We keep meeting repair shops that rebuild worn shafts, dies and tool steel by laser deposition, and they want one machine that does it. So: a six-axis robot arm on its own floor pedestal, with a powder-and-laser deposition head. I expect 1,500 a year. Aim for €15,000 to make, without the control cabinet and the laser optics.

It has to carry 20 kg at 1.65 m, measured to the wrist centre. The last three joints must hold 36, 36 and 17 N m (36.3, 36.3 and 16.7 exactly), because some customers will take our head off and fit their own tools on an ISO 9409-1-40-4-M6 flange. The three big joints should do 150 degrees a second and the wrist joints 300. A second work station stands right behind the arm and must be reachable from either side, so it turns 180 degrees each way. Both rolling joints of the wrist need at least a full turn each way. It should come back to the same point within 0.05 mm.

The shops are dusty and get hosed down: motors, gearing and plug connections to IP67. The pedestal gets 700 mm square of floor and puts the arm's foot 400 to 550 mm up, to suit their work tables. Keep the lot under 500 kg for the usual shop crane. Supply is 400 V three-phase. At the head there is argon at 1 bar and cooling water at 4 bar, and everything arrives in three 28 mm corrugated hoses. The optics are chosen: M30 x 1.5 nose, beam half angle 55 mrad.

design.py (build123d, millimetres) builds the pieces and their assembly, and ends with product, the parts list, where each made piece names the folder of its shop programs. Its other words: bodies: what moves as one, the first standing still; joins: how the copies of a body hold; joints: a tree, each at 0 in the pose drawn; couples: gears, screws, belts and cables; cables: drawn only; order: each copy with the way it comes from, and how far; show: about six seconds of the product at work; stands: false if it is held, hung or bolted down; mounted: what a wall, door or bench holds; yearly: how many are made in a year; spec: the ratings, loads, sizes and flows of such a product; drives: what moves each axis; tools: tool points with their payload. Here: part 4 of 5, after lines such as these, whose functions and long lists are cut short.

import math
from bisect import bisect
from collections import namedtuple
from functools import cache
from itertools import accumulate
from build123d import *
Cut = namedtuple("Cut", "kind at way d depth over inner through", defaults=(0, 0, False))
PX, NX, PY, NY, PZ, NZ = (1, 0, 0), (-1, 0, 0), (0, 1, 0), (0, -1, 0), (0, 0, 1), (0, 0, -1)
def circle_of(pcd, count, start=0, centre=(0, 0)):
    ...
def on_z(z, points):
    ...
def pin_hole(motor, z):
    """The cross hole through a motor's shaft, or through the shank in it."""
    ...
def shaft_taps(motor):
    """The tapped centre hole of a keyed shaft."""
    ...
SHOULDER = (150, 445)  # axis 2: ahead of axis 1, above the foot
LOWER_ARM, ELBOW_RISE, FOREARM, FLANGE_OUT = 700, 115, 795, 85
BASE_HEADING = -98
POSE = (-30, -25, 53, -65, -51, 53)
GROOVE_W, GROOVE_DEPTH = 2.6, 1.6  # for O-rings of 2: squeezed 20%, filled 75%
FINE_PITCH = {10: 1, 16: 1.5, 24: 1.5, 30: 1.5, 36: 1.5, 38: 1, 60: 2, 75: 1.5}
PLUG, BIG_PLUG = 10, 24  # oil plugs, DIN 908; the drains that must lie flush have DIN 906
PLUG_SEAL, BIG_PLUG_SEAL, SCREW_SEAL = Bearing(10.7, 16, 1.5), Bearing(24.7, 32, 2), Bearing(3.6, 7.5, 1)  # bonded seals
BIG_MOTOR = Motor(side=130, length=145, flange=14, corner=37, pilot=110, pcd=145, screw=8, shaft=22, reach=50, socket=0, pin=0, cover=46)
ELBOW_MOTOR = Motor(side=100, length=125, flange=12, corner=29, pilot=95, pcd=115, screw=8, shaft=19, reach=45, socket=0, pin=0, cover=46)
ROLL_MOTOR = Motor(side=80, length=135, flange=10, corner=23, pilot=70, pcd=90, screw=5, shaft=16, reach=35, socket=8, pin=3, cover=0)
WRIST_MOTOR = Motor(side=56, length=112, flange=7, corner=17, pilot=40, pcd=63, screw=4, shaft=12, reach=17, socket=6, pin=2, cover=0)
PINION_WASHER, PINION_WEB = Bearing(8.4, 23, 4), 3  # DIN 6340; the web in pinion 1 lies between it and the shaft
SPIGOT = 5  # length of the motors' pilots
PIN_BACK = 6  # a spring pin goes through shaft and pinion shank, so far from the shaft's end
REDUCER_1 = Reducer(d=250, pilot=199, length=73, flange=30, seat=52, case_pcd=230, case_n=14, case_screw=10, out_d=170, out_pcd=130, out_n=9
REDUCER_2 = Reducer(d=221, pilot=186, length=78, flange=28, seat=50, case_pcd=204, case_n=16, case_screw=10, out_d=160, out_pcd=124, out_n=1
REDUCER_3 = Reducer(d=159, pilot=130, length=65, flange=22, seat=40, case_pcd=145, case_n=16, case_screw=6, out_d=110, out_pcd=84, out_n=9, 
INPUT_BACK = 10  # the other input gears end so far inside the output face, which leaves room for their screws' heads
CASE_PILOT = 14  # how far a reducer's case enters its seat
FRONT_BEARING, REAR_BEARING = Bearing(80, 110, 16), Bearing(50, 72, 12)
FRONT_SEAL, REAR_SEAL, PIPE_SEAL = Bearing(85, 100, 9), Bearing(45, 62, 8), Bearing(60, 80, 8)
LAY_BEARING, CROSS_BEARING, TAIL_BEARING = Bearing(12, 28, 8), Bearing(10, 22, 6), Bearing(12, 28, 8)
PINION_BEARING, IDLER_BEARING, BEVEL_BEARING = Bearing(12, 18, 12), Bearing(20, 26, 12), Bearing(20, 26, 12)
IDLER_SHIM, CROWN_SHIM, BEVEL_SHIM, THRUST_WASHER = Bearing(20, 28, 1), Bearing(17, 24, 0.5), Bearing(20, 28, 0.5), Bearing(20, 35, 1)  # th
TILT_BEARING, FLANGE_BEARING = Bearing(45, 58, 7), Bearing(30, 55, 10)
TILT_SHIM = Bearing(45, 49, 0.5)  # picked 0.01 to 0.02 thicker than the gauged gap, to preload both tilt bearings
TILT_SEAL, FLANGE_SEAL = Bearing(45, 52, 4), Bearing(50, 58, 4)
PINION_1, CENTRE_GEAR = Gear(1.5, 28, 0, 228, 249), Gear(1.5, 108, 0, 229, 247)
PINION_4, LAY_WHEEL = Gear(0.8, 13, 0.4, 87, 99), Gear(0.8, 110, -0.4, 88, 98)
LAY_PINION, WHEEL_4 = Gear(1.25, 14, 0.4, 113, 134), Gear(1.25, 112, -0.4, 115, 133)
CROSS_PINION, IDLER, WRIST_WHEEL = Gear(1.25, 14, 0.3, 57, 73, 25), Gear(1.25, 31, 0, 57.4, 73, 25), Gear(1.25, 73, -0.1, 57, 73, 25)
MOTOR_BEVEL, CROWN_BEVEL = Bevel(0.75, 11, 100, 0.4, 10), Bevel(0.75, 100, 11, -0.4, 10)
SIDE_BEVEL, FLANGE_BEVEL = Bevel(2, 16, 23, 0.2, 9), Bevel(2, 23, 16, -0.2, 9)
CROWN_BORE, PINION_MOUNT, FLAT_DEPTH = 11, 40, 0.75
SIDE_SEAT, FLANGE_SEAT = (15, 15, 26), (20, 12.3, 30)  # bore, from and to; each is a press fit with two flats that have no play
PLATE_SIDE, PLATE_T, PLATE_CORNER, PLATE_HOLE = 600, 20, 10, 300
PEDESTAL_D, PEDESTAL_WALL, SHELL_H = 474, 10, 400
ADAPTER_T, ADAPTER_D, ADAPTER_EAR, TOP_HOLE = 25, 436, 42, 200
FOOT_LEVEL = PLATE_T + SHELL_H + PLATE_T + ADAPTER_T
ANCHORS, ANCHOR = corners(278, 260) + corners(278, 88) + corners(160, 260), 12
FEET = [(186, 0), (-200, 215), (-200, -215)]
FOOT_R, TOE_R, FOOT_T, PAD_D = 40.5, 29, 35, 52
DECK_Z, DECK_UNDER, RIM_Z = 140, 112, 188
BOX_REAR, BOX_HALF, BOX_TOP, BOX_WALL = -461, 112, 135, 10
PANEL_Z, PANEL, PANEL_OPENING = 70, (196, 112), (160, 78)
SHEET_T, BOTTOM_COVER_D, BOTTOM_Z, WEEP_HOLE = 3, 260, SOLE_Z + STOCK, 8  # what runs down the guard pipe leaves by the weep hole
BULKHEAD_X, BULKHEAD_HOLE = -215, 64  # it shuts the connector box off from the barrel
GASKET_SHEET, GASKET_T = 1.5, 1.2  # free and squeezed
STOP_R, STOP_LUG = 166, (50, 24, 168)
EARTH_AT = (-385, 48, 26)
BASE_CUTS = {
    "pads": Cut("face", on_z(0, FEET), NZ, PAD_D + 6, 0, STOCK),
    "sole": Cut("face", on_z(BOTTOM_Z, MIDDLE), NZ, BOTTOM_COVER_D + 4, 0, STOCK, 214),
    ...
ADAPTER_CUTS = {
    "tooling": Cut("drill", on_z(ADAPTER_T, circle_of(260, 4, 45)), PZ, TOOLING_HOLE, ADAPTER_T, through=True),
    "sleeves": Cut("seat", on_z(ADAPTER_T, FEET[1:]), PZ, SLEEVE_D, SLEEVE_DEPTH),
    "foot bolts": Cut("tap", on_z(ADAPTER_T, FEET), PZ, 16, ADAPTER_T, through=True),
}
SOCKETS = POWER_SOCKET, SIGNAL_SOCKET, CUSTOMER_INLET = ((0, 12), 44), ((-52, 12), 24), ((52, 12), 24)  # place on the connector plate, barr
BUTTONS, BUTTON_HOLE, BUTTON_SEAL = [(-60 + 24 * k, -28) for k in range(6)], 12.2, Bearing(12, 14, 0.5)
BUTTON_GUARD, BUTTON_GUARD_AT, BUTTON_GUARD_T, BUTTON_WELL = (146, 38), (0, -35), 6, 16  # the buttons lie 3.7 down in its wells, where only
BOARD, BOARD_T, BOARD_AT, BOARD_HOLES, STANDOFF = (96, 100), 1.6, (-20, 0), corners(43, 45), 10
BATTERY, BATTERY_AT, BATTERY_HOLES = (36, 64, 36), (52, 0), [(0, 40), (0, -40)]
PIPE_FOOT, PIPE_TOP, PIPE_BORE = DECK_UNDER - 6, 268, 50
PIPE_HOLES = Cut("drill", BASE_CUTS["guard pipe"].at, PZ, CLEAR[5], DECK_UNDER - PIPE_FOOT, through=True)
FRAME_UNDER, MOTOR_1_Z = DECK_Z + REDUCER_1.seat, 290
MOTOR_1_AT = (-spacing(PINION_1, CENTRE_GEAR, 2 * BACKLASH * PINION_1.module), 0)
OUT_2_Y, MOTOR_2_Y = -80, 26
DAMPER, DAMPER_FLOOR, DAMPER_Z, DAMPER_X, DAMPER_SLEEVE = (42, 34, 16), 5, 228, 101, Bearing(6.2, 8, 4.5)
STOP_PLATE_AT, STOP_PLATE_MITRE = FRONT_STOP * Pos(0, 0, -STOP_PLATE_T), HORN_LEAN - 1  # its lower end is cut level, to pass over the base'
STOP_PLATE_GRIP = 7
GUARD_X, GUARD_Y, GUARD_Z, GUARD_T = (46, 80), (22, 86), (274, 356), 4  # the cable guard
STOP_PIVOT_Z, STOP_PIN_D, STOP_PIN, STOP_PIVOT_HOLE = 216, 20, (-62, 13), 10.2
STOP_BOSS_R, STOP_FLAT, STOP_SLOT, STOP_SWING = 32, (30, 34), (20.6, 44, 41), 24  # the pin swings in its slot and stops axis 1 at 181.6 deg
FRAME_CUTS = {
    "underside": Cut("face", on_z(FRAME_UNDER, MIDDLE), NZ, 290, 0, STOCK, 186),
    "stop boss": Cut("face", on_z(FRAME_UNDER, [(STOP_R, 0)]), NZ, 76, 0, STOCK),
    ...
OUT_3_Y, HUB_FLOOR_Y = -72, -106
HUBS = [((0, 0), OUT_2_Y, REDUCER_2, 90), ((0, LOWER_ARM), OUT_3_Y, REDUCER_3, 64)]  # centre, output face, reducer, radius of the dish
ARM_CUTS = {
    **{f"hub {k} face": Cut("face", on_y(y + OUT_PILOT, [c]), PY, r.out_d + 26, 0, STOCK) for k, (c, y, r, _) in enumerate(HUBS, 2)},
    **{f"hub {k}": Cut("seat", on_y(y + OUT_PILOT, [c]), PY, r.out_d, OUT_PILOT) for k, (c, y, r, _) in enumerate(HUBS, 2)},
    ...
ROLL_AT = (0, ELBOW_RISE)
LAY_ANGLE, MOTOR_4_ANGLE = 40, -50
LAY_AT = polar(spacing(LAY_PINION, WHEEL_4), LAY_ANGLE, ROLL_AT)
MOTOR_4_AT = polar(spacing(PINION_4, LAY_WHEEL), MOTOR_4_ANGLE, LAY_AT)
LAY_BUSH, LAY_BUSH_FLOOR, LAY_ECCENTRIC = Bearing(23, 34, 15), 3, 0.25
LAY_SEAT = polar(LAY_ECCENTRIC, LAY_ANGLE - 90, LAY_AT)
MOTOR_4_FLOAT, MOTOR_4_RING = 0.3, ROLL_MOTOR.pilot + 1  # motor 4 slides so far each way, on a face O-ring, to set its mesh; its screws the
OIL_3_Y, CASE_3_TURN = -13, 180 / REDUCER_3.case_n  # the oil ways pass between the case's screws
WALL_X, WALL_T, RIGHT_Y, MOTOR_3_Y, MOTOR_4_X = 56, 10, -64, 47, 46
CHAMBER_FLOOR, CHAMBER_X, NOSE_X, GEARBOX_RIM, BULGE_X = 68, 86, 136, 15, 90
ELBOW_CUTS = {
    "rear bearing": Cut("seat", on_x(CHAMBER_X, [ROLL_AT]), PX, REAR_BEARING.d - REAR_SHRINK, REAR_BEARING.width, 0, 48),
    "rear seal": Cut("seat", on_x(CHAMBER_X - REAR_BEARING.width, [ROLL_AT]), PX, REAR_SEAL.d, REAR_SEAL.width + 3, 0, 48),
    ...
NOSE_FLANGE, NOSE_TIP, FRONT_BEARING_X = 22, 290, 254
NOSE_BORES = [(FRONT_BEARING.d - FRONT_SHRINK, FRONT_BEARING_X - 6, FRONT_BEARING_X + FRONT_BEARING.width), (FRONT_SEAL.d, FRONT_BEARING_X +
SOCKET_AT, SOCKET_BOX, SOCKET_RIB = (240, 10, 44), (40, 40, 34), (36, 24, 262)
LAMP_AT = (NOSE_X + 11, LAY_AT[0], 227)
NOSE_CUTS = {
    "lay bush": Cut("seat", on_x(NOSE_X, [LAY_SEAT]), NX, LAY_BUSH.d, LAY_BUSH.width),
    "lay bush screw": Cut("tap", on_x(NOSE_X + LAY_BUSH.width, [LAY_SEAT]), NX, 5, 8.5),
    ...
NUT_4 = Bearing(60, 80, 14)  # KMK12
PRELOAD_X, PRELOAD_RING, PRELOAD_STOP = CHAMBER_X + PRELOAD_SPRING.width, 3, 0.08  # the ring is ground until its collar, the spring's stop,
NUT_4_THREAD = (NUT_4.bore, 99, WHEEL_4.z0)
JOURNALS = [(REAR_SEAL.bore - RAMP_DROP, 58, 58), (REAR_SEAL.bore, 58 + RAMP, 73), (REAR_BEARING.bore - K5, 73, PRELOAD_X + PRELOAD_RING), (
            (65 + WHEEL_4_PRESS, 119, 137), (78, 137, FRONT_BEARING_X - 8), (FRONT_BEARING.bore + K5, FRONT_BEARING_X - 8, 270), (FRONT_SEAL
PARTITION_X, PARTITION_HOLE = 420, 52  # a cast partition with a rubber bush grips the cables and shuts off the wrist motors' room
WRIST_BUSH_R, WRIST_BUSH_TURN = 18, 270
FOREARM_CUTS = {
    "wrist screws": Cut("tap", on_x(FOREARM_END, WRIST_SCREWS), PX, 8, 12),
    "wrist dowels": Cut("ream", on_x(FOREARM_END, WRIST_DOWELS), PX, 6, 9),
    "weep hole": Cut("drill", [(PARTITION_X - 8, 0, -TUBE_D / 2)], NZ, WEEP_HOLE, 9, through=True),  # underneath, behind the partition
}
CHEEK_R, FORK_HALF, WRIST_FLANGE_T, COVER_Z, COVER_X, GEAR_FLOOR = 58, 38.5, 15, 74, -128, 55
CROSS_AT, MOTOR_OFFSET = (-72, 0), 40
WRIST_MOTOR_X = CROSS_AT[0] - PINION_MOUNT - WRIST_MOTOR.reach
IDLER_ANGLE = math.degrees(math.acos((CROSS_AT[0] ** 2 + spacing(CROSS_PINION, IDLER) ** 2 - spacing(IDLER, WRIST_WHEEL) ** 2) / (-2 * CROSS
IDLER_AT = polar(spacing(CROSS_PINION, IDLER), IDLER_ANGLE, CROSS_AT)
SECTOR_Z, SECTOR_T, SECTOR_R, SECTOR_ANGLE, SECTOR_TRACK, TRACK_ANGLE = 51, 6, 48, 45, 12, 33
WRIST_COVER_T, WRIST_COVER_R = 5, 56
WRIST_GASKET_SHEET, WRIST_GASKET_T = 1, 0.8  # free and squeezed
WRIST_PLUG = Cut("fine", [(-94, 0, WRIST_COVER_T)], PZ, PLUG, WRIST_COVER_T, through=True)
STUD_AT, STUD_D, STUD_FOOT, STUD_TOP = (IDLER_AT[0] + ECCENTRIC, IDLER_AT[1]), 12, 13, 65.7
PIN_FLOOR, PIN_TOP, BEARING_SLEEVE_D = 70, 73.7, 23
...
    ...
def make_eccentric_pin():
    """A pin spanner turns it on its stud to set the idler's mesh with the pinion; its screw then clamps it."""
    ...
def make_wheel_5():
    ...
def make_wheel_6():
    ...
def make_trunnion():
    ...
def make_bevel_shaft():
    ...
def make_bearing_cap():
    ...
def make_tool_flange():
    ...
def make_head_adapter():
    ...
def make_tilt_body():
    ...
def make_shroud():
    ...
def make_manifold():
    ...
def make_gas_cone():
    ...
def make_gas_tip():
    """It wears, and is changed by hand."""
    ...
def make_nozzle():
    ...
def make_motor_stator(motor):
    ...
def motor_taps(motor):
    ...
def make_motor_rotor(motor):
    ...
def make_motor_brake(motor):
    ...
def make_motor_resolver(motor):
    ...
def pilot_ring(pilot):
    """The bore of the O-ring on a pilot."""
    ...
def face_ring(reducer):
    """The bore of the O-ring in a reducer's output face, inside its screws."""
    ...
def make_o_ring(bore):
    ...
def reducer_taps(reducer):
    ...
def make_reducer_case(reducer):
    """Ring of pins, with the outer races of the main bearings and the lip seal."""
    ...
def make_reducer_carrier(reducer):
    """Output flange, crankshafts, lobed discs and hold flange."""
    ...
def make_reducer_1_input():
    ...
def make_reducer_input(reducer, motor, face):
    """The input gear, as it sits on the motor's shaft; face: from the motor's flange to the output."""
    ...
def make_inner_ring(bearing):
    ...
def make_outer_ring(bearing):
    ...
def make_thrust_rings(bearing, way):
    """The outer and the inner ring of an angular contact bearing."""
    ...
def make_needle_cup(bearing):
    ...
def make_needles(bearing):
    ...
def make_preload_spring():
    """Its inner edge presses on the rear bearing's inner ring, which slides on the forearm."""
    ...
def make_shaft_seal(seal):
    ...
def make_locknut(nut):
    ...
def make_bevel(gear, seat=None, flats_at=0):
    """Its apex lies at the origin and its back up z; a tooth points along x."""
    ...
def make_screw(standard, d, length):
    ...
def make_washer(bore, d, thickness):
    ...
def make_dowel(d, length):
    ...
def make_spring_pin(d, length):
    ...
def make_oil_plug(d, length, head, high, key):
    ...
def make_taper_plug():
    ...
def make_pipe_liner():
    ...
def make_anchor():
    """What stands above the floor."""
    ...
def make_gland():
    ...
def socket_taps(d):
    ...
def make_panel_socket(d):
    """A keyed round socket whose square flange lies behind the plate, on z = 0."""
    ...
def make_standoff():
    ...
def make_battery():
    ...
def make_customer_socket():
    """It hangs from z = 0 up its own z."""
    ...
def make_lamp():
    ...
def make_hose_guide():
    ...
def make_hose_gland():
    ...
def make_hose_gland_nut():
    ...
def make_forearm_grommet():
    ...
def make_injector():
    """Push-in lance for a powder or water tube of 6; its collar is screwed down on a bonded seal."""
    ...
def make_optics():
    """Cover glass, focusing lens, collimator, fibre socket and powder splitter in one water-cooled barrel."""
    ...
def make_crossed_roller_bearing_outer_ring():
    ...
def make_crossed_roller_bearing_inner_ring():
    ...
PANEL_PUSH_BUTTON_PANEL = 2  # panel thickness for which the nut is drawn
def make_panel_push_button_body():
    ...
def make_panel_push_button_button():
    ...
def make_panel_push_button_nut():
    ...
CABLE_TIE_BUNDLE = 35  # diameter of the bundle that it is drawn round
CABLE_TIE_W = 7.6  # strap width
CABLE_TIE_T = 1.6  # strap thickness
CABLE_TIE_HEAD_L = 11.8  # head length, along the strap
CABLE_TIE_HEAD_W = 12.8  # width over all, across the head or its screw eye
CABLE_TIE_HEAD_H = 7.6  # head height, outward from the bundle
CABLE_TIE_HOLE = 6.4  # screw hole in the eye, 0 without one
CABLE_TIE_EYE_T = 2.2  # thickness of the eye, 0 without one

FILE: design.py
def make_cable_tie_tie():
    r = CABLE_TIE_BUNDLE / 2
    with BuildPart() as tie:
        with Locations((-r - CABLE_TIE_T / 2, 0, -r - CABLE_TIE_HEAD_H / 2)):
            Box(CABLE_TIE_HEAD_L, CABLE_TIE_HEAD_W, CABLE_TIE_HEAD_H)
            fillet(tie.edges().filter_by(Axis.Z), CABLE_TIE_HEAD_L / 5)
            fillet(tie.faces().sort_by(Axis.Z)[0].edges(), CABLE_TIE_T / 3)
            Box(CABLE_TIE_T * 2, CABLE_TIE_W + 0.6, CABLE_TIE_HEAD_H, mode=Mode.SUBTRACT)  # the slot for the tail
            Box(CABLE_TIE_T, CABLE_TIE_W, CABLE_TIE_HEAD_H)  # the tail, cut flush
        with BuildSketch(Plane.XZ):  # the strap leaves the head sideways and comes back down into it
            Circle(r + CABLE_TIE_T)
            with Locations((-(r + CABLE_TIE_T) / 2, -(r + CABLE_TIE_T) / 2)):
                Rectangle(r + CABLE_TIE_T, r + CABLE_TIE_T)
            Circle(r, mode=Mode.SUBTRACT)
            with Locations((-r / 2, -r / 2)):
                Rectangle(r, r, mode=Mode.SUBTRACT)
        extrude(amount=CABLE_TIE_W / 2, both=True)
        if CABLE_TIE_HOLE:  # the screw eye below the head, its back flush with the head's side, so that the tail runs along the wall
            with BuildSketch(Plane((-r - CABLE_TIE_T / 2 - CABLE_TIE_HEAD_L / 2, 0, -r - CABLE_TIE_HEAD_H - CABLE_TIE_HOLE), (0, 1, 0), (1, 0, 0))):
                Circle(CABLE_TIE_HOLE)
                with Locations((0, CABLE_TIE_HOLE / 2 + 0.5)):
                    Rectangle(1.4 * CABLE_TIE_HOLE, CABLE_TIE_HOLE + 1)
                Circle(CABLE_TIE_HOLE / 2, mode=Mode.SUBTRACT)
            extrude(amount=CABLE_TIE_EYE_T)
    return tie.part


RING_TERMINAL_BARE_HOLE = 5.3  # hole in the palm
RING_TERMINAL_BARE_B = 8.5  # palm width
RING_TERMINAL_BARE_T = 1.7  # palm thickness
RING_TERMINAL_BARE_L = 20  # length overall
RING_TERMINAL_BARE_TUBE = 4.8  # tube diameter
RING_TERMINAL_BARE_INNER = 3.1  # tube bore
RING_TERMINAL_BARE_BARREL = 7  # tube length for the crimp


def make_ring_terminal_bare_lug():
    end = RING_TERMINAL_BARE_L - RING_TERMINAL_BARE_B / 2
    with BuildPart() as lug:
        with BuildSketch():
            Circle(RING_TERMINAL_BARE_B / 2)
            with Locations((RING_TERMINAL_BARE_B / 4, 0)):
                Rectangle(RING_TERMINAL_BARE_B / 2 + 0.2, RING_TERMINAL_BARE_B)
            Circle(RING_TERMINAL_BARE_HOLE / 2, mode=Mode.SUBTRACT)
        extrude(amount=RING_TERMINAL_BARE_T)
        with BuildSketch(Plane.YZ.offset(RING_TERMINAL_BARE_B / 2)):  # the flat palm opens into the tube
            with Locations((0, RING_TERMINAL_BARE_T / 2)):
                RectangleRounded(RING_TERMINAL_BARE_B, RING_TERMINAL_BARE_T, 0.2 * RING_TERMINAL_BARE_T)
        with BuildSketch(Plane.YZ.offset(end - RING_TERMINAL_BARE_BARREL)):
            with Locations((0, RING_TERMINAL_BARE_TUBE / 2)):
                RectangleRounded(RING_TERMINAL_BARE_TUBE, RING_TERMINAL_BARE_TUBE, RING_TERMINAL_BARE_TUBE / 2 - 0.02)  # as good as round
        loft()
        with BuildSketch(Plane.YZ.offset(end - RING_TERMINAL_BARE_BARREL)):
            with Locations((0, RING_TERMINAL_BARE_TUBE / 2)):
                Circle(RING_TERMINAL_BARE_TUBE / 2)
        extrude(amount=RING_TERMINAL_BARE_BARREL)
        with BuildSketch(Plane.YZ.offset(end)):
            with Locations((0, RING_TERMINAL_BARE_TUBE / 2)):
                Circle(RING_TERMINAL_BARE_INNER / 2)
        extrude(amount=-RING_TERMINAL_BARE_BARREL, mode=Mode.SUBTRACT)
        with Locations((end - RING_TERMINAL_BARE_BARREL + 1.3, 0, RING_TERMINAL_BARE_TUBE)):
            Cylinder(0.8, RING_TERMINAL_BARE_TUBE, mode=Mode.SUBTRACT)  # to see that the wire is home
    return lug.part


# ---- Where each link stands
BASE = Pos(0, 0, FOOT_LEVEL) * Rot(0, 0, BASE_HEADING)
FRAME = BASE * Rot(0, 0, POSE[0])
LOWER = FRAME * Pos(SHOULDER[0], 0, SHOULDER[1]) * Rot(0, POSE[1], 0)
ELBOW = LOWER * Pos(0, 0, LOWER_ARM) * Rot(0, POSE[2], 0)
FORE = ELBOW * Pos(0, 0, ELBOW_RISE) * Rot(POSE[3], 0, 0)
WRIST = FORE * Pos(FOREARM, 0, 0)
TILT = WRIST * Rot(0, POSE[4], 0)
TOOL = TILT * Rot(POSE[5], 0, 0)
HEAD = TOOL * Pos(FLANGE_OUT + HEAD_OUT, 0, 0)
FLOOR, OVER = Location(), Rot(180, 0, 0)

# Places whose z runs along a shaft
AXIS_2, AXIS_3 = FRAME * about_y(SHOULDER).location, ELBOW * about_y().location
AXIS_4, LAY, SHAFT_4 = (ELBOW * about_x(at).location for at in (ROLL_AT, LAY_AT, MOTOR_4_AT))
SIDES = [WRIST * cheek for cheek in CHEEKS]
NOSE_6, AXIS_6 = TILT * about_x().location, TOOL * about_x().location
PANEL_AT, HATCH_PLACE, BOTTOM_AT = (BASE * plane.location for plane in (PANEL_PLANE, HATCH_PLANE, BOTTOM_PLANE))
BOARD_PLACE = HATCH_PLACE * Pos(*BOARD_AT, GASKET_T - STANDOFF) * OVER
BATTERY_PLACE = HATCH_PLACE * Pos(*BATTERY_AT, GASKET_T) * OVER
MOTORS = [  # name, size, the body that carries it, place
    ("Main motor", BIG_MOTOR, "frame", FRAME * Pos(*MOTOR_1_AT, MOTOR_1_Z) * Rot(0, 180, 0)),
    ("Main motor", BIG_MOTOR, "frame", AXIS_2 * Pos(0, 0, MOTOR_2_Y) * Rot(0, 180, 0)),
    ("Elbow motor", ELBOW_MOTOR, "elbow", AXIS_3 * Pos(0, 0, MOTOR_3_Y) * Rot(0, 0, 90) * Rot(0, 180, 0)),
    ("Roll motor", ROLL_MOTOR, "elbow", SHAFT_4 * Pos(0, 0, MOTOR_4_X) * Rot(0, 0, 180)),
    *[("Wrist motor", WRIST_MOTOR, "forearm", WRIST * about_x(at, WRIST_MOTOR_X).location * Rot(0, 0, turn)) for at, turn in zip(WRIST_MOTORS, (90, -90))],
]
COPIES, SCREWS = {}, {}  # piece: [(body, place)]; screw: (standard, d, length)


def up(z, turn=0):
    return Pos(0, 0, z) * Rot(0, 0, turn)


def fit(piece, body, *places):
    COPIES.setdefault(piece, []).extend((body, place) for place in places)


def mouths(link, cut, grip=0):
    return [link * Plane(at, z_dir=cut.way).location * up(grip) for at in cut.at]

def screw(piece, body, link, cut, grip, length, standard="ISO4762"):
    """A screw in each tapped hole of the row, through so much grip."""
    SCREWS[piece] = (standard, cut.d, length)
    fit(piece, body, *mouths(link, cut, grip))


def bearing(piece, housing, shaft, *places):
    fit(f"{piece} outer ring", housing, *places)
    fit(f"{piece} inner ring", shaft, *places)


def needle_bearing(piece, housing, *places):
    fit(f"{piece} cup", housing, *places)
    fit(f"{piece} needles", housing, *places)


def plug(body, link, *cuts):
    for cut in cuts:
        fit("Plug seal", body, *mouths(link, cut))
        fit("Oil plug", body, *mouths(link, cut, PLUG_SEAL.width))


def sealed_screw(piece, link, cut):
    """It goes through a cover of the base."""
    fit("Screw seal", "base", *mouths(link, cut, SHEET_T))
    screw(piece, "base", link, cut, SHEET_T + SCREW_SEAL.width, 8, "ISO7380")


def reducer_rings(k, reducer, case_body, carrier_body, place):
    fit(f"Reducer {k} pilot O-ring", case_body, place * up(reducer.seat + CASE_PILOT / 2))
    fit(f"Reducer {k} face O-ring", carrier_body, place * up(GROOVE_DEPTH / 2))


def meshed(gear, turn, toward, mate):
    """How far the mate is turned, if it lies that way from a gear that is turned so."""
    return toward + 180 + 180 / mate.teeth - (turn - toward) * gear.teeth / mate.teeth


# Pedestal and base
fit("Floor plate", "base", FLOOR)
fit("Pedestal shell", "base", up(PLATE_T))
fit("Pedestal top", "base", up(PLATE_T + SHELL_H))
fit("Adapter plate", "base", BASE * up(-ADAPTER_T))
fit("Floor anchor", "base", *[Pos(x, y, PLATE_T) for x, y in ANCHORS])
fit("Guide sleeve", "base", *[BASE * Pos(x, y, 0) for x, y in FEET[1:]])
fit("Base", "base", BASE)
fit("Foot washer", "base", *[BASE * Pos(x, y, FOOT_T) for x, y in FEET])
screw("Foot bolt", "base", BASE * up(-ADAPTER_T), ADAPTER_CUTS["foot bolts"], FOOT_T + 3, 60)
for cover, gasket, place in (("Connector plate", "Connector gasket", PANEL_AT), ("Hatch", "Hatch gasket", HATCH_PLACE)):
    fit(gasket, "base", place)
    fit(cover, "base", place * up(GASKET_T))
fit("Button guard", "base", PANEL_AT * up(GASKET_T + SHEET_T))
fit("Bottom cover", "base", BOTTOM_AT)
GUARD_TAPS = BASE_CUTS["panel"]._replace(at=BASE_CUTS["panel"].at[GUARDED])
screw("Button guard screw", "base", BASE, GUARD_TAPS, GASKET_T + SHEET_T + BUTTON_GUARD_T, 16, "ISO7380")
screw("Connector plate screw", "base", BASE, GUARD_TAPS._replace(at=[at for at in BASE_CUTS["panel"].at if at not in GUARD_TAPS.at]), GASKET_T + SHEET_T, 10, "ISO7380")
screw("Hatch screw", "base", BASE, BASE_CUTS["hatch"], GASKET_T + SHEET_T, 10, "ISO7380")
screw("Bottom cover screw", "base", BASE, BASE_CUTS["bottom cover"], SHEET_T, 8, "ISO7380")
for piece, (at, d) in zip(("Power socket", "Signal socket", "Signal socket"), SOCKETS):
    fit(piece, "base", PANEL_AT * Pos(*at, GASKET_T))
    sealed_screw("Socket screw", PANEL_AT * Pos(*at, GASKET_T), socket_taps(d)[0])
for k, at in enumerate(BUTTONS, 1):
    fit("Button seal", "base", PANEL_AT * Pos(*at, GASKET_T + SHEET_T))
    fit("Brake release switch", "base", PANEL_AT * Pos(*at, GASKET_T + SHEET_T + BUTTON_SEAL.width))
    fit("Brake release button", f"button {k}", PANEL_AT * Pos(*at, GASKET_T + SHEET_T + BUTTON_SEAL.width))
fit("Button nut", "base", *[PANEL_AT * Pos(*at, GASKET_T + PANEL_PUSH_BUTTON_PANEL) for at in BUTTONS])
fit("Standoff", "base", *[HATCH_PLACE * Pos(*at, GASKET_T) * OVER for at in BOARD_POSTS])
fit("Measurement board", "base", BOARD_PLACE)
fit("Battery", "base", BATTERY_PLACE)
sealed_screw("Standoff screw", HATCH_PLACE, Cut("tap", on_z(GASKET_T, BOARD_POSTS + BATTERY_SCREWS), PZ, 3, 5))
screw("Board screw", "base", BOARD_PLACE, Cut("tap", on_z(0, BOARD_HOLES), PZ, 3, 5), BOARD_T, 6, "ISO7380")
EARTH_LUG = BASE * Pos(*EARTH_AT) * Rot(0, 0, 180)
fit("Earth lug", "base", EARTH_LUG)
screw("Earth screw", "base", BASE, BASE_CUTS["earth"], RING_TERMINAL_BARE_T, 10)

# Axis 1
fit("Reducer 1 carrier", "base", BASE * up(DECK_Z))
fit("Reducer 1 case", "frame", FRAME * up(DECK_Z))
fit("Reducer 1 input", "centre gear", FRAME * up(DECK_Z))
fit("Centre gear", "centre gear", FRAME * up(0, meshed(PINION_1, 180, 0, CENTRE_GEAR)))
fit("Pinion 1", "rotor 1", FRAME * Pos(*MOTOR_1_AT, 0) * up(0, 180))
fit("Pinion washer", "rotor 1", MOTORS[0][3] * up(BIG_MOTOR.reach + PINION_WEB))
screw("Shaft 1 screw", "rotor 1", MOTORS[0][3], shaft_taps(BIG_MOTOR)[0], PINION_WEB + PINION_WASHER.width, 20, "ISO7380")
screw("Carrier 1 screw", "base", BASE * up(DECK_Z), reducer_taps(REDUCER_1)[0], DECK_Z - DECK_UNDER, 50)
screw("Case 1 screw", "frame", FRAME, FRAME_CUTS["case 1 screws"], REDUCER_1.seat - REDUCER_1.flange, 40)
reducer_rings(1, REDUCER_1, "frame", "base", FRAME * up(DECK_Z))
fit("Pipe gasket", "base", BASE * up(DECK_UNDER) * OVER)
fit("Guard pipe", "base", BASE * up(-GASKET_T))
fit("Pipe liner", "base", BASE * up(PIPE_TOP - GASKET_T), BASE * up(PIPE_FOOT - GASKET_T) * OVER)
BUSH_AT = BASE * about_x((0, PANEL_Z), BULKHEAD_X).location
fit("Harness bush", "base", BUSH_AT)
fit("Taper plug", "base", *mouths(BASE, BASE_CUTS["drain 1"]))
screw("Guard pipe screw", "base", BASE, BASE_CUTS["guard pipe"], PIPE_HOLES.depth + GASKET_T, 14)
fit("Frame", "frame", FRAME)
fit("Pipe seal", "frame", mouths(FRAME, FRAME_CUTS["pipe seal"], -FRAME_CUTS["pipe seal"].depth)[0])
fit("Stop pin", "stop pin", FRAME * Pos(STOP_R, 0, STOP_PIVOT_Z))
screw("Stop pin screw", "frame", FRAME, FRAME_CUTS["stop pivot"], STOP_FLAT[0] + STOP_SLOT[0] / 2, 55)
fit("Stop plate", "frame", FRAME * STOP_PLATE_AT)
screw("Stop plate screw", "frame", FRAME, FRAME_CUTS["stop plate"], STOP_PLATE_GRIP, 20)
fit("Cable guard", "frame", FRAME)
screw("Cable guard screw", "frame", FRAME, FRAME_CUTS["guard screws"], GUARD_T, 12, "ISO7380")
plug("frame", FRAME, FRAME_CUTS["oil 1"], FRAME_CUTS["oil 2"])
fit("Drain plug seal", "frame", *mouths(FRAME, FRAME_CUTS["drain 2"]))
fit("Drain plug", "frame", *mouths(FRAME, FRAME_CUTS["drain 2"], BIG_PLUG_SEAL.width))

# Motors
PINIONS = {4: SHAFT_4 * up(0, meshed(LAY_WHEEL, 0, MOTOR_4_ANGLE, PINION_4)),
           **{k: side * Plane((*CROSS_AT, MOTOR_OFFSET), x_dir=PZ, z_dir=NX).location * up(0, 180 / MOTOR_BEVEL.teeth) for k, side in zip((5, 6), SIDES)}}
PINNED_ROTORS = {4: PINIONS[4] * up(MOTOR_4_X), **{k: PINIONS[k] * up(PINION_MOUNT + WRIST_MOTOR.reach) * OVER for k in (5, 6)}}
for axis, (name, motor, carrier, place) in enumerate(MOTORS, 1):
    for part in ("stator", "brake", "resolver"):
        fit(f"{name} {part}", carrier, place)
    fit(f"{name} rotor", f"rotor {axis}", PINNED_ROTORS.get(axis, place))
    if motor.pin:
        fit(name.replace("motor", "pinion pin"), f"rotor {axis}", *mouths(PINNED_ROTORS[axis], pin_hole(motor, motor.reach - PIN_BACK)))
    fit(f"{name} O-ring", carrier, place * up((GROOVE_DEPTH if motor == ROLL_MOTOR else SPIGOT) / 2))
    screw(f"{name} screw", carrier, place, Cut("tap", on_z(0, circle_of(motor.pcd, 4, 45)), NZ, motor.screw, 0), motor.flange, {8: 25, 5: 20, 4: 12}[motor.screw])
    if motor.cover:
        lid = place * up(-motor.length - GASKET_T) * Rot(0, 180, 0)
        fit("Motor gasket" if motor == BIG_MOTOR else "Elbow motor gasket", carrier, lid * up(-GASKET_T))
        fit("Motor cover" if motor == BIG_MOTOR else "Elbow motor cover", carrier, lid)
        fit("Cable gland", carrier, *mouths(lid, motor_cover_cuts(motor)["glands"]))
        screw("Motor cover screw", carrier, place, motor_taps(motor)[0], motor.cover + GASKET_T, 55)

# Axes 2 and 3
for k, reducer, carrier, link, cuts, axis, (centre, face, *_) in ((2, REDUCER_2, "frame", FRAME, FRAME_CUTS, AXIS_2, HUBS[0]), (3, REDUCER_3, "elbow", ELBOW, ELBOW_CUTS, AXIS_3, HUBS[1])):
    hub = LOWER * about_y(centre, face).location
    fit(f"Reducer {k} case", carrier, axis * up(face, CASE_3_TURN * (k == 3)))
    fit(f"Reducer {k} carrier", "lower arm", hub)
    reducer_rings(k, reducer, carrier, "lower arm", axis * up(face))
    _, motor, _, flange = MOTORS[k - 1]
    fit(f"Reducer {k} input", f"rotor {k}", flange)
    screw(f"Shaft {k} screw", f"rotor {k}", flange, shaft_taps(motor)[0], (hub.position - flange.position).length - INPUT_BACK - motor.reach, {2: 60, 3: 75}[k])
    screw(f"Case {k} screw", carrier, link, cuts[f"case {k} screws"], reducer.seat - reducer.flange, {10: 40, 6: 30}[reducer.case_screw])
    screw(f"Carrier {k} screw", "lower arm", hub, reducer_taps(reducer)[0], face - HUB_FLOOR_Y, {12: 45, 10: 50}[reducer.out_screw])
fit("Lower arm", "lower arm", LOWER)
for carrier, link, cut in (("lower arm", LOWER, ARM_CUTS["front damper"]), ("lower arm", LOWER, ARM_CUTS["rear damper"]), ("elbow", ELBOW, ELBOW_CUTS["damper 1"]), ("elbow", ELBOW, ELBOW_CUTS["damper 2"])):
    fit("Damper", carrier, *[link * Plane(at, x_dir=Vector(PY).cross(Vector(cut.way)), z_dir=cut.way).location for at in cut.at])
    fit("Damper sleeve", carrier, *mouths(link, cut))
    screw("Damper screw", carrier, link, cut, DAMPER_SLEEVE.width, 12, "ISO7380")
TIES = []  # body, and a place in the middle of the loop, whose y runs along the harness
for carrier, link, cut, tab in (("frame", FRAME, FRAME_CUTS["tie"], PX), ("lower arm", LOWER, ARM_CUTS["outer tie"], PX), ("lower arm", LOWER, ARM_CUTS["inner tie"], PX), ("elbow", ELBOW, ELBOW_CUTS["tie"], PZ)):
    loop = link * Plane(cut.at[0], x_dir=tab, z_dir=cut.way).location * Pos(-CABLE_TIE_BUNDLE / 2 - CABLE_TIE_HEAD_H - CABLE_TIE_HOLE, 0, (CABLE_TIE_BUNDLE + CABLE_TIE_T + CABLE_TIE_HEAD_L) / 2)
    fit("Cable tie", carrier, loop * Rot(0, -90, 0))
    screw("Cable tie screw", carrier, link, cut, CABLE_TIE_EYE_T, 10, "ISO7380")
    TIES.append((carrier, loop))

# Elbow and axis 4
fit("Elbow housing", "elbow", ELBOW)
fit("Nose", "elbow", ELBOW)
fit("Rear cover", "elbow", ELBOW)
fit("Hose bracket", "elbow", ELBOW)
fit("Hose guide", "elbow", ELBOW * about_x(HOSE_EYE, BRACKET_X[0] + BRACKET_T).location)
fit("Hose guide nut", "elbow", ELBOW * about_x(HOSE_EYE, BRACKET_X[0] - GUIDE_NUT.width).location)
fit("Dowel", "elbow", *mouths(ELBOW, ELBOW_CUTS["nose dowels"], -8))
plug("elbow", ELBOW, ELBOW_CUTS["oil 3"], NOSE_CUTS["oil 4"])
fit("Oil plug", "elbow", *mouths(ELBOW, NOSE_CUTS["air"]))
fit("Taper plug", "elbow", *mouths(ELBOW, ELBOW_CUTS["drain 3"]), *mouths(ELBOW, ELBOW_CUTS["drain 4"]))
fit("Cable gland", "elbow", *mouths(ELBOW, ELBOW_CUTS["gland"]))
fit("Customer socket", "elbow", ELBOW * Pos(*SOCKET_AT) * OVER)
fit("Signal lamp", "elbow", ELBOW * Pos(*LAMP_AT) * up(1.5))
screw("Nose screw", "elbow", ELBOW, ELBOW_CUTS["nose screws"], NOSE_FLANGE, 35)
screw("Zero mark screw", "elbow", ELBOW, NOSE_CUTS["mark"], 0, 10)
screw("Equipment screw", "elbow", ELBOW, ELBOW_CUTS["equipment"], 0, 10)
for row in ("cover screws", "top cover screws"):
    screw("Rear cover screw", "elbow", ELBOW, ELBOW_CUTS[row], COVER_WALL, 12)
screw("Hose bracket screw", "elbow", ELBOW, ELBOW_CUTS["hose bracket"], BRACKET_T, 14)
screw("Customer socket screw", "elbow", ELBOW, NOSE_CUTS["socket"], SOCKET_BOX[2] - 5, 35)
LAY_TURN = meshed(WHEEL_4, 0, LAY_ANGLE, LAY_PINION)
fit("Forearm", "forearm", FORE)
fit("Forearm grommet", "forearm", AXIS_4 * up(JOURNALS[0][1]))
fit("Wrist bush", "forearm", FORE * about_x(x=PARTITION_X + BOX_WALL).location * up(0, WRIST_BUSH_TURN) * OVER)
fit("Wheel 4", "forearm", AXIS_4)
fit("Spacer", "forearm", AXIS_4)
fit("Forearm locknut", "forearm", AXIS_4 * up(WHEEL_4.z0) * OVER)
fit("Lay shaft", "lay shaft", LAY * up(0, LAY_TURN))
fit("Lay wheel", "lay shaft", LAY)
fit("Pinion 4", "rotor 4", PINIONS[4])
bearing("Front bearing", "elbow", "forearm", AXIS_4 * up(FRONT_BEARING_X))
bearing("Rear bearing", "elbow", "forearm", AXIS_4 * up(CHAMBER_X - REAR_BEARING.width))
fit("Preload spring", "forearm", AXIS_4 * up(CHAMBER_X))
fit("Preload ring", "forearm", AXIS_4 * up(PRELOAD_X))
fit("Lay bush", "elbow", *[ELBOW * about_x(LAY_SEAT, x).location * up(0, LAY_ANGLE + 90) * way for x, way in ((CHAMBER_X, FLOOR), (NOSE_X, OVER))])
for cuts in (ELBOW_CUTS, NOSE_CUTS):
    screw("Lay bush screw", "elbow", ELBOW, cuts["lay bush screw"], LAY_BUSH_FLOOR, 10, "ISO7380")
bearing("Lay bearing", "elbow", "lay shaft", LAY * up(CHAMBER_X - LAY_BEARING.width), LAY * up(NOSE_X))
fit("Front seal", "elbow", AXIS_4 * up(NOSE_BORES[1][2]) * OVER)
fit("Rear seal", "elbow", mouths(ELBOW, ELBOW_CUTS["rear seal"], -ELBOW_CUTS["rear seal"].depth)[0])

# Wrist
fit("Wrist housing", "forearm", WRIST)
fit("Dowel", "forearm", *mouths(FORE, FOREARM_CUTS["wrist dowels"], -8))
screw("Wrist screw", "forearm", FORE, FOREARM_CUTS["wrist screws"], WRIST_FLANGE_T, 25)
for k, side, bend in zip((5, 6), SIDES, (POSE[4], -POSE[4])):
    idler_turn = meshed(WRIST_WHEEL, bend, math.degrees(math.atan2(IDLER_AT[1], IDLER_AT[0])), IDLER)
    cross, apex = side * Pos(*CROSS_AT, 0), side * Pos(*CROSS_AT, MOTOR_OFFSET)
    fit("Bevel pinion", f"rotor {k}", PINIONS[k])
    fit("Crown wheel", f"cross shaft {k}", apex)
    fit("Crown shim", f"cross shaft {k}", cross * up(CROWN_BACK))
    fit("Cross shaft", f"cross shaft {k}", cross * up(0, meshed(IDLER, idler_turn, IDLER_ANGLE + 180, CROSS_PINION)))
    bearing("Cross bearing", "forearm", f"cross shaft {k}", cross * up(CROSS_BEARING_Z))
    fit("Bearing sleeve", "forearm", cross)
    needle_bearing("Pinion bearing", "forearm", cross * up(TURNED["bearing sleeve"][1][0][2] - PINION_BEARING.width))
    fit("Idler stud", "forearm", side * Pos(*STUD_AT, 0))
    fit("Idler shim", "forearm", side * Pos(*IDLER_AT, SECTOR_Z + SECTOR_T))
    fit("Sector plate", "forearm", side * up(SECTOR_Z))
    fit("Eccentric pin", "forearm", side * Pos(*IDLER_AT, 0))
    fit("Idler", f"idler {k}", side * Pos(*IDLER_AT, 0) * up(0, idler_turn))
    needle_bearing("Idler bearing", f"idler {k}", side * Pos(*IDLER_AT, IDLER_HUB[0]))
    bearing("Tilt bearing", "forearm", "tilt", side * up(TILT_BEARING_Z))
    fit("Tilt seal", "forearm", mouths(side, CHEEK_CUTS["journal"])[0])
    fit("Wrist gasket", "forearm", side * up(COVER_Z))
    fit("Wrist cover", "forearm", side * up(COVER_Z + WRIST_GASKET_T))
    plug("forearm", side * up(COVER_Z + WRIST_GASKET_T), WRIST_PLUG)
    screw("Eccentric screw", "forearm", side * Pos(*STUD_AT, 0), STUD_THREAD, PIN_FLOOR - STUD_TOP, 10, "ISO7380")
    screw("Sector screw", "forearm", side, CHEEK_CUTS["sector screws"], SECTOR_T, 12)
    screw("Wrist cover screw", "forearm", side, CHEEK_CUTS["cover screws"], WRIST_GASKET_T + WRIST_COVER_T, 12, "ISO7380")
fit("Tilt body", "tilt", TILT)
fit("Wheel 5", "tilt", TILT * CHEEKS[0])
screw("Wheel 5 screw", "tilt", TILT, TILT_CUTS["wheel screws"], WHEEL_5_HOLES.depth, 40)
fit("Trunnion", "tilt", TILT * CHEEKS[1])
fit("Tilt shim", "tilt", TILT * CHEEKS[1] * up(GEAR_FLOOR))
fit("Taper plug", "tilt", *mouths(TILT, TILT_CUTS["oil fill"]), *mouths(TILT, TILT_CUTS["oil drain"]))
WHEEL_6 = TILT * CHEEKS[1]
fit("Wheel 6", "wheel 6", WHEEL_6)
fit("Bevel shaft", "wheel 6", WHEEL_6)
fit("Drive pin", "wheel 6", *mouths(WHEEL_6, BEVEL_SHAFT_CUTS["pins"], DRIVE_PIN_LENGTH / 2))
fit("Drive pin", "tilt", *mouths(TILT, TILT_CUTS["wheel pins"], DRIVE_PIN_LENGTH / 2))
screw("Wheel 6 screw", "wheel 6", WHEEL_6, BEVEL_SHAFT_CUTS["screw"], WHEEL_6_CUTS["screw"].depth, 12, "ISO7380")
fit("Side bevel", "wheel 6", WHEEL_6)
fit("Thrust washer", "wheel 6", WHEEL_6 * up(SIDE_SEAT[2]), WHEEL_6 * up(WHEEL_6_PILOT[1] - THRUST_WASHER.width))
needle_bearing("Bevel bearing", "tilt", *[WHEEL_6 * up(z) for z in BEVEL_BEARINGS_Z])
fit("Tool flange", "tool", AXIS_6)
FLANGE_BEVEL_TURN = 180 + 180 / FLANGE_BEVEL.teeth
fit("Flange bevel", "tool", NOSE_6 * up(0, FLANGE_BEVEL_TURN))
fit("Bevel shim", "tool", AXIS_6 * up(FLANGE_SEAT[2]))
fit("Flange locknut", "tool", AXIS_6 * up(FLANGE_BEARING_X) * OVER)
bearing("Flange bearing", "tilt", "tool", NOSE_6 * up(FLANGE_BEARING_X))
bearing("Tail bearing", "tilt", "tool", NOSE_6 * up(TAIL_X - TAIL_BEARING.width))
fit("Bearing cap", "tilt", NOSE_6)
fit("Cap O-ring", "tilt", NOSE_6 * up(CAP_RING_X))
fit("Flange seal", "tilt", NOSE_6 * up(CAP_X + CAP_T) * OVER)
screw("Bearing cap screw", "tilt", TILT, TILT_CUTS["cap screws"], CAP_X + CAP_T - TILT_FRONT, 14)

# Deposition head
fit("Head adapter", "tool", AXIS_6 * up(FLANGE_OUT))
fit("Dowel", "tool", *mouths(AXIS_6, FLANGE_CUTS["tool dowel"], -7), *mouths(AXIS_6 * up(FLANGE_OUT), HEAD_CUTS["adapter dowel"], -8), *mouths(HEAD, HEAD_CUTS["spine dowels"], -8))
fit("Spine", "tool", HEAD * about_x(x=-SHROUD_FLAT - SPINE_T).location)
for piece in ("Shroud", "Manifold", "Gas cone", "Gas tip", "Nozzle"):
    fit(piece, "tool", HEAD)
fit("Shroud cap", "tool", HEAD * up(SHROUD_Z[1]))
fit("Hose gland", "tool", HEAD * up(SHROUD_Z[1] + SHEET_T), *mouths(HEAD, HEAD_CUTS["hose ports"]))
fit("Hose gland nut", "tool", HEAD * up(SHROUD_Z[1] - HOSE_GLAND_NUT))
fit("Laser optics", "tool", HEAD * up(MANIFOLD_Z[1]))
fit("Injector", "tool", *[HEAD * port for port in PORTS])
fit("Plug seal", "tool", *[HEAD * port * up(-PORT_SEAT) for port in PORTS])
fit("Cone O-ring", "tool", HEAD * up(CONE_RING_Z))
fit("Taper plug", "tool", *[mouths(HEAD, cut)[0] for cut in WATER_CUTS])
screw("Tool screw", "tool", AXIS_6, FLANGE_CUTS["tool screws"], HEAD_CUTS["adapter screws"].depth, 20)
screw("Head screw", "tool", AXIS_6 * up(FLANGE_OUT), HEAD_CUTS["head screws"], SPINE_T, 22)
screw("Manifold screw", "tool", HEAD, HEAD_CUTS["spine screws"], SPINE_T, 22)
screw("Shroud screw", "tool", HEAD, HEAD_CUTS["shroud screws"], SPINE_T, 20, "ISO7380")
screw("Shroud cap screw", "tool", HEAD, HEAD_CUTS["shroud cap"], SHEET_T, 10, "ISO7380")
screw("Cone screw", "tool", HEAD, HEAD_CUTS["cone screws"], HEAD_CUTS["cone holes"].depth, 20)


def placed(piece, shape=None):
    shape = shape or make_screw(*SCREWS[piece])
    return [place * shape for _, place in COPIES[piece]]


if __name__ == "__main__":
    assembly = Compound(children=[
        *placed("Floor plate", make_floor_plate()),  # Floor plate
        *placed("Pedestal shell", make_pedestal_shell()),  # Pedestal shell
        *placed("Pedestal top", make_pedestal_top()),  # Pedestal top
        *placed("Adapter plate", make_adapter_plate()),  # Adapter plate
        *placed("Floor anchor", make_anchor()),  # Floor anchor
        *placed("Guide sleeve", make_guide_sleeve()),  # Guide sleeve
        *placed("Base", make_base()),  # Base
        *placed("Foot washer", make_washer(17, 30, 3)),  # Foot washer
        *placed("Foot bolt"),  # Foot bolt
        *placed("Connector gasket", make_connector_gasket()),  # Connector gasket
        *placed("Connector plate", make_connector_plate()),  # Connector plate

        *placed("Connector plate screw"),  # Connector plate screw
        *placed("Hatch gasket", make_hatch_gasket()),  # Hatch gasket
        *placed("Hatch", make_hatch()),  # Hatch
        *placed("Hatch screw"),  # Hatch screw
        *placed("Bottom cover", make_bottom_cover()),  # Bottom cover
        *placed("Bottom cover screw"),  # Bottom cover screw
        *placed("Power socket", make_panel_socket(POWER_SOCKET[1])),  # Power socket
        *placed("Screw seal", make_washer(*SCREW_SEAL)),  # Screw seal
        *placed("Socket screw"),  # Socket screw
        *placed("Signal socket", make_panel_socket(SIGNAL_SOCKET[1])),  # Signal socket
        *placed("Brake release switch", make_panel_push_button_body()),  # Brake release switch
        *placed("Brake release button", make_panel_push_button_button()),  # Brake release button
        *placed("Button nut", make_panel_push_button_nut()),  # Button nut
        *placed("Button seal", make_washer(*BUTTON_SEAL)),  # Button seal
        *placed("Button guard", make_button_guard()),  # Button guard
        *placed("Button guard screw"),  # Button guard screw
        *placed("Standoff", make_standoff()),  # Standoff
        *placed("Measurement board", make_measurement_board()),  # Measurement board
        *placed("Battery", make_battery()),  # Battery
        *placed("Standoff screw"),  # Standoff screw
        *placed("Board screw"),  # Board screw
        *placed("Earth lug", make_ring_terminal_bare_lug()),  # Earth lug
        *placed("Earth screw"),  # Earth screw
        *placed("Reducer 1 carrier", make_reducer_carrier(REDUCER_1)),  # Reducer 1 carrier
        *placed("Reducer 1 case", make_reducer_case(REDUCER_1)),  # Reducer 1 case
        *placed("Reducer 1 input", make_reducer_1_input()),  # Reducer 1 input
        *placed("Centre gear", make_centre_gear()),  # Centre gear
        *placed("Pinion 1", make_pinion_1()),  # Pinion 1
        *placed("Pinion washer", make_washer(*PINION_WASHER)),  # Pinion washer
        *placed("Shaft 1 screw"),  # Shaft 1 screw
        *placed("Carrier 1 screw"),  # Carrier 1 screw
        *placed("Case 1 screw"),  # Case 1 screw
        *placed("Reducer 1 pilot O-ring", make_o_ring(pilot_ring(REDUCER_1.pilot))),  # Reducer 1 pilot O-ring
        *placed("Reducer 1 face O-ring", make_o_ring(face_ring(REDUCER_1))),  # Reducer 1 face O-ring
        *placed("Pipe gasket", make_pipe_gasket()),  # Pipe gasket
        *placed("Guard pipe", make_guard_pipe()),  # Guard pipe
        *placed("Pipe liner", make_pipe_liner()),  # Pipe liner
        *placed("Harness bush", make_harness_bush()),  # Harness bush
        *placed("Guard pipe screw"),  # Guard pipe screw
        *placed("Frame", make_frame()),  # Frame
        *placed("Pipe seal", make_shaft_seal(PIPE_SEAL)),  # Pipe seal
        *placed("Stop pin", make_stop_pin()),  # Stop pin
        *placed("Stop pin screw"),  # Stop pin screw
        *placed("Stop plate", make_stop_plate()),  # Stop plate
        *placed("Stop plate screw"),  # Stop plate screw
        *placed("Cable guard", make_cable_guard()),  # Cable guard
        *placed("Cable guard screw"),  # Cable guard screw
        *placed("Plug seal", make_washer(*PLUG_SEAL)),  # Plug seal
        *placed("Oil plug", make_oil_plug(PLUG, 8, 14, 3, 5)),  # Oil plug
        *placed("Drain plug seal", make_washer(*BIG_PLUG_SEAL)),  # Drain plug seal
        *placed("Drain plug", make_oil_plug(BIG_PLUG, 14, 29, 4, 12)),  # Drain plug
        *placed("Taper plug", make_taper_plug()),  # Taper plug
        *placed("Main motor stator", make_motor_stator(BIG_MOTOR)),  # Main motor stator
        *placed("Main motor brake", make_motor_brake(BIG_MOTOR)),  # Main motor brake
        *placed("Main motor resolver", make_motor_resolver(BIG_MOTOR)),  # Main motor resolver
        *placed("Main motor rotor", make_motor_rotor(BIG_MOTOR)),  # Main motor rotor
        *placed("Main motor O-ring", make_o_ring(pilot_ring(BIG_MOTOR.pilot))),  # Main motor O-ring
        *placed("Main motor screw"),  # Main motor screw
        *placed("Motor gasket", make_motor_gasket()),  # Motor gasket
        *placed("Motor cover", make_motor_cover()),  # Motor cover
        *placed("Cable gland", make_gland()),  # Cable gland
        *placed("Motor cover screw"),  # Motor cover screw
        *placed("Elbow motor stator", make_motor_stator(ELBOW_MOTOR)),  # Elbow motor stator
        *placed("Elbow motor brake", make_motor_brake(ELBOW_MOTOR)),  # Elbow motor brake
        *placed("Elbow motor resolver", make_motor_resolver(ELBOW_MOTOR)),  # Elbow motor resolver
        *placed("Elbow motor rotor", make_motor_rotor(ELBOW_MOTOR)),  # Elbow motor rotor
        *placed("Elbow motor O-ring", make_o_ring(pilot_ring(ELBOW_MOTOR.pilot))),  # Elbow motor O-ring
        *placed("Elbow motor screw"),  # Elbow motor screw
        *placed("Elbow motor gasket", make_elbow_motor_gasket()),  # Elbow motor gasket
        *placed("Elbow motor cover", make_elbow_motor_cover()),  # Elbow motor cover
        *placed("Roll motor stator", make_motor_stator(ROLL_MOTOR)),  # Roll motor stator
        *placed("Roll motor brake", make_motor_brake(ROLL_MOTOR)),  # Roll motor brake
        *placed("Roll motor resolver", make_motor_resolver(ROLL_MOTOR)),  # Roll motor resolver
        *placed("Roll motor rotor", make_motor_rotor(ROLL_MOTOR)),  # Roll motor rotor
        *placed("Roll motor O-ring", make_o_ring(MOTOR_4_RING)),  # Roll motor O-ring
        *placed("Roll motor screw"),  # Roll motor screw
        *placed("Wrist motor stator", make_motor_stator(WRIST_MOTOR)),  # Wrist motor stator
        *placed("Wrist motor brake", make_motor_brake(WRIST_MOTOR)),  # Wrist motor brake
        *placed("Wrist motor resolver", make_motor_resolver(WRIST_MOTOR)),  # Wrist motor resolver
        *placed("Wrist motor rotor", make_motor_rotor(WRIST_MOTOR)),  # Wrist motor rotor
        *placed("Wrist motor O-ring", make_o_ring(pilot_ring(WRIST_MOTOR.pilot))),  # Wrist motor O-ring
        *placed("Wrist motor screw"),  # Wrist motor screw
        *placed("Reducer 2 case", make_reducer_case(REDUCER_2)),  # Reducer 2 case
        *placed("Reducer 2 carrier", make_reducer_carrier(REDUCER_2)),  # Reducer 2 carrier
        *placed("Reducer 2 pilot O-ring", make_o_ring(pilot_ring(REDUCER_2.pilot))),  # Reducer 2 pilot O-ring
        *placed("Reducer 2 face O-ring", make_o_ring(face_ring(REDUCER_2))),  # Reducer 2 face O-ring
        *placed("Reducer 2 input", make_reducer_input(REDUCER_2, BIG_MOTOR, MOTOR_2_Y - OUT_2_Y)),  # Reducer 2 input
        *placed("Shaft 2 screw"),  # Shaft 2 screw
        *placed("Case 2 screw"),  # Case 2 screw
        *placed("Carrier 2 screw"),  # Carrier 2 screw
        *placed("Reducer 3 case", make_reducer_case(REDUCER_3)),  # Reducer 3 case
        *placed("Reducer 3 carrier", make_reducer_carrier(REDUCER_3)),  # Reducer 3 carrier
        *placed("Reducer 3 pilot O-ring", make_o_ring(pilot_ring(REDUCER_3.pilot))),  # Reducer 3 pilot O-ring
        *placed("Reducer 3 face O-ring", make_o_ring(face_ring(REDUCER_3))),  # Reducer 3 face O-ring
        *placed("Reducer 3 input", make_reducer_input(REDUCER_3, ELBOW_MOTOR, MOTOR_3_Y - OUT_3_Y)),  # Reducer 3 input
        *placed("Shaft 3 screw"),  # Shaft 3 screw
        *placed("Case 3 screw"),  # Case 3 screw
        *placed("Carrier 3 screw"),  # Carrier 3 screw
        *placed("Lower arm", make_lower_arm()),  # Lower arm
        *placed("Damper", make_damper()),  # Damper
        *placed("Damper sleeve", make_washer(*DAMPER_SLEEVE)),  # Damper sleeve
        *placed("Damper screw"),  # Damper screw
        *placed("Cable tie", make_cable_tie_tie()),  # Cable tie
        *placed("Cable tie screw"),  # Cable tie screw
        *placed("Elbow housing", make_elbow_housing()),  # Elbow housing
        *placed("Nose", make_nose()),  # Nose
        *placed("Rear cover", make_rear_cover()),  # Rear cover
        *placed("Hose bracket", make_hose_bracket()),  # Hose bracket
        *placed("Hose guide", make_hose_guide()),  # Hose guide
        *placed("Hose guide nut", make_locknut(GUIDE_NUT)),  # Hose guide nut
        *placed("Dowel", make_dowel(6, 16)),  # Dowel
        *placed("Customer socket", make_customer_socket()),  # Customer socket
        *placed("Signal lamp", make_lamp()),  # Signal lamp
        *placed("Nose screw"),  # Nose screw
        *placed("Zero mark screw"),  # Zero mark screw
        *placed("Equipment screw"),  # Equipment screw
        *placed("Rear cover screw"),  # Rear cover screw
        *placed("Hose bracket screw"),  # Hose bracket screw
        *placed("Customer socket screw"),  # Customer socket screw
        *placed("Forearm", make_forearm()),  # Forearm
        *placed("Forearm grommet", make_forearm_grommet()),  # Forearm grommet
        *placed("Wrist bush", make_wrist_bush()),  # Wrist bush
        *placed("Wheel 4", make_wheel_4()),  # Wheel 4
        *placed("Spacer", make_spacer()),  # Spacer
        *placed("Forearm locknut", make_locknut(NUT_4)),  # Forearm locknut
        *placed("Lay shaft", make_lay_shaft()),  # Lay shaft
        *placed("Lay wheel", make_lay_wheel()),  # Lay wheel
        *placed("Lay bush", make_lay_bush()),  # Lay bush
        *placed("Lay bush screw"),  # Lay bush screw
        *placed("Pinion 4", make_pinion_4()),  # Pinion 4
        *placed("Roll pinion pin", make_spring_pin(ROLL_MOTOR.pin, ROLL_MOTOR.shaft)),  # Roll pinion pin
        *placed("Front bearing outer ring", make_thrust_rings(FRONT_BEARING, 1)[0]),  # Front bearing outer ring
        *placed("Front bearing inner ring", make_thrust_rings(FRONT_BEARING, 1)[1]),  # Front bearing inner ring
        *placed("Rear bearing outer ring", make_thrust_rings(REAR_BEARING, -1)[0]),  # Rear bearing outer ring
        *placed("Rear bearing inner ring", make_thrust_rings(REAR_BEARING, -1)[1]),  # Rear bearing inner ring
        *placed("Preload ring", make_preload_ring()),  # Preload ring
        *placed("Preload spring", make_preload_spring()),  # Preload spring
        *placed("Lay bearing outer ring", make_outer_ring(LAY_BEARING)),  # Lay bearing outer ring
        *placed("Lay bearing inner ring", make_inner_ring(LAY_BEARING)),  # Lay bearing inner ring
        *placed("Front seal", make_shaft_seal(FRONT_SEAL)),  # Front seal
        *placed("Rear seal", make_shaft_seal(REAR_SEAL)),  # Rear seal
        *placed("Wrist housing", make_wrist_housing()),  # Wrist housing
        *placed("Wrist screw"),  # Wrist screw
        *placed("Bevel pinion", make_bevel(MOTOR_BEVEL)),  # Bevel pinion
        *placed("Wrist pinion pin", make_spring_pin(WRIST_MOTOR.pin, WRIST_MOTOR.shaft)),  # Wrist pinion pin
        *placed("Crown wheel", make_bevel(CROWN_BEVEL)),  # Crown wheel
        *placed("Crown shim", make_washer(*CROWN_SHIM)),  # Crown shim
        *placed("Cross shaft", make_cross_shaft()),  # Cross shaft
        *placed("Cross bearing outer ring", make_outer_ring(CROSS_BEARING)),  # Cross bearing outer ring
        *placed("Cross bearing inner ring", make_inner_ring(CROSS_BEARING)),  # Cross bearing inner ring
        *placed("Bearing sleeve", make_bearing_sleeve()),  # Bearing sleeve
        *placed("Pinion bearing cup", make_needle_cup(PINION_BEARING)),  # Pinion bearing cup
        *placed("Pinion bearing needles", make_needles(PINION_BEARING)),  # Pinion bearing needles
        *placed("Idler stud", make_idler_stud()),  # Idler stud
        *placed("Idler shim", make_washer(*IDLER_SHIM)),  # Idler shim
        *placed("Sector plate", make_sector_plate()),  # Sector plate
        *placed("Eccentric pin", make_eccentric_pin()),  # Eccentric pin
        *placed("Idler", make_idler()),  # Idler
        *placed("Idler bearing cup", make_needle_cup(IDLER_BEARING)),  # Idler bearing cup
        *placed("Idler bearing needles", make_needles(IDLER_BEARING)),  # Idler bearing needles
        *placed("Tilt bearing outer ring", make_outer_ring(TILT_BEARING)),  # Tilt bearing outer ring
        *placed("Tilt bearing inner ring", make_inner_ring(TILT_BEARING)),  # Tilt bearing inner ring
        *placed("Tilt seal", make_shaft_seal(TILT_SEAL)),  # Tilt seal
        *placed("Wrist gasket", make_wrist_gasket()),  # Wrist gasket
        *placed("Wrist cover", make_wrist_cover()),  # Wrist cover
        *placed("Eccentric screw"),  # Eccentric screw
        *placed("Sector screw"),  # Sector screw
        *placed("Wrist cover screw"),  # Wrist cover screw
        *placed("Tilt body", make_tilt_body()),  # Tilt body
        *placed("Wheel 5", make_wheel_5()),  # Wheel 5
        *placed("Wheel 5 screw"),  # Wheel 5 screw
        *placed("Trunnion", make_trunnion()),  # Trunnion
        *placed("Tilt shim", make_washer(*TILT_SHIM)),  # Tilt shim
        *placed("Wheel 6", make_wheel_6()),  # Wheel 6
        *placed("Bevel shaft", make_bevel_shaft()),  # Bevel shaft
        *placed("Drive pin", make_spring_pin(DRIVE_PIN_D, DRIVE_PIN_LENGTH)),  # Drive pin
        *placed("Wheel 6 screw"),  # Wheel 6 screw
        *placed("Side bevel", make_bevel(SIDE_BEVEL, SIDE_SEAT)),  # Side bevel
        *placed("Thrust washer", make_washer(*THRUST_WASHER)),  # Thrust washer
        *placed("Bevel bearing cup", make_needle_cup(BEVEL_BEARING)),  # Bevel bearing cup
        *placed("Bevel bearing needles", make_needles(BEVEL_BEARING)),  # Bevel bearing needles
        *placed("Tool flange", make_tool_flange()),  # Tool flange
        *placed("Flange bevel", make_bevel(FLANGE_BEVEL, FLANGE_SEAT, POSE[5] - FLANGE_BEVEL_TURN)),  # Flange bevel
        *placed("Bevel shim", make_washer(*BEVEL_SHIM)),  # Bevel shim
        *placed("Tail bearing outer ring", make_outer_ring(TAIL_BEARING)),  # Tail bearing outer ring
        *placed("Tail bearing inner ring", make_inner_ring(TAIL_BEARING)),  # Tail bearing inner ring
        *placed("Flange locknut", make_locknut(NUT_6)),  # Flange locknut
        *placed("Flange bearing outer ring", make_crossed_roller_bearing_outer_ring()),  # Flange bearing outer ring
        *placed("Flange bearing inner ring", make_crossed_roller_bearing_inner_ring()),  # Flange bearing inner ring
        *placed("Bearing cap", make_bearing_cap()),  # Bearing cap
        *placed("Cap O-ring", make_o_ring(pilot_ring(FLANGE_BEARING.d))),  # Cap O-ring
        *placed("Flange seal", make_shaft_seal(FLANGE_SEAL)),  # Flange seal
        *placed("Bearing cap screw"),  # Bearing cap screw
        *placed("Head adapter", make_head_adapter()),  # Head adapter
        *placed("Spine", make_spine()),  # Spine
        *placed("Shroud", make_shroud()),  # Shroud
        *placed("Manifold", make_manifold()),  # Manifold
        *placed("Gas cone", make_gas_cone()),  # Gas cone
        *placed("Gas tip", make_gas_tip()),  # Gas tip
        *placed("Cone O-ring", make_o_ring(pilot_ring(CONE_PILOT))),  # Cone O-ring
        *placed("Nozzle", make_nozzle()),  # Nozzle
        *placed("Shroud cap", make_shroud_cap()),  # Shroud cap
        *placed("Hose gland", make_hose_gland()),  # Hose gland
        *placed("Hose gland nut", make_hose_gland_nut()),  # Hose gland nut
        *placed("Laser optics", make_optics()),  # Laser optics
        *placed("Injector", make_injector()),  # Injector
        *placed("Tool screw"),  # Tool screw
        *placed("Head screw"),  # Head screw
        *placed("Manifold screw"),  # Manifold screw
        *placed("Shroud screw"),  # Shroud screw
        *placed("Shroud cap screw"),  # Shroud cap screw
        *placed("Cone screw"),  # Cone screw
    ])


# ---- The product
def names(piece, *picks):
    return [f"{piece}-{k}" for k in picks or range(1, len(COPIES[piece]) + 1)]


def spot(place, x=0, y=0, z=0):
    return [round(v, 4) for v in (place * Pos(x, y, z)).position]


def heading(place, way=PZ):
    return [round(v, 8) for v in (place * Pos(*way)).position - place.position]


def made(material, finish, *pieces, **more):
    return {piece: {"folder": piece.lower().replace(" ", "_"), "material": material, "finish": finish, **more} for piece in pieces}


def bought(name, material, finish, grams, *threads):
    return {"bought": name, "material": material, "finish": finish, "grams": grams, **({"threads": list(threads)} if threads else {})}


def thread(male, d, z0, z1, pitch=None, way=PZ):
    return {"male": male, "d": d, "pitch": pitch or FINE_PITCH[d], "from": [z0 * k for k in way], "to": [z1 * k for k in way]}


def taps(cuts):
    return [{"male": False, "d": c.d, "pitch": thread_pitch(c), "from": list(at), "to": list(Vector(at) - Vector(c.way) * c.depth)} for c in cuts for at in c.at]


WHITE, BLACK, GREY, GEAR_STEEL = "#f3f3f0 paint", "#1b1b1e paint", "#46474b paint", "case-hardening steel 16MnCr5"
PUSH_BUTTON = "panel push button 12 mm, momentary, flush, 2 A, IP67, with panel seal"
# Screws and the trunnion go in with thread locker; the screws of the reducers, the wrist's wheels and the stops are class 12.9.
PIECES = {
    **made("mild steel S235", BLACK, "Floor plate", "Pedestal shell", "Pedestal top", "Adapter plate"),
    **made("structural steel S355", BLACK, "Hose bracket"),
    **made("structural steel S355", WHITE, "Cable guard", "Stop plate"),
    **made("ductile iron", WHITE, "Base", "Frame"),
    **made("ductile iron", WHITE, "Lower arm", inside=BLACK),
    **made("ductile iron", WHITE, "Forearm", threads=[thread(True, *NUT_4_THREAD, way=PX)]),
    **made("aluminium A356", WHITE, "Elbow housing", "Nose", "Wrist housing", "Motor cover", "Elbow motor cover"),
    **made("ABS", "#f3f3f0 plastic", "Rear cover"),
    **made("mild steel S235", WHITE, "Connector plate", "Hatch", "Bottom cover", "Button guard"),
    **made("aluminium 6061-T6", WHITE, "Wrist cover"),
    **made("rubber NBR", "black rubber", "Connector gasket", "Hatch gasket", "Wrist gasket", "Pipe gasket", "Motor gasket", "Elbow motor gasket", "Damper", "Harness bush", "Wrist bush"),
    **made("FR4", "green plastic", "Measurement board"),
    **made(GEAR_STEEL, "ground steel", "Pinion 1", "Centre gear", "Pinion 4", "Lay wheel", "Lay shaft", "Wheel 4", "Cross shaft", "Idler", "Wheel 5", "Wheel 6", "Eccentric pin", "Bevel shaft"),
    **made("steel C45", "blackened steel", "Guide sleeve", "Guard pipe", "Spacer", "Sector plate"),
    **made("steel C45", "ground steel", "Preload ring"),
    **made("steel C45", "steel", "Lay bush"),
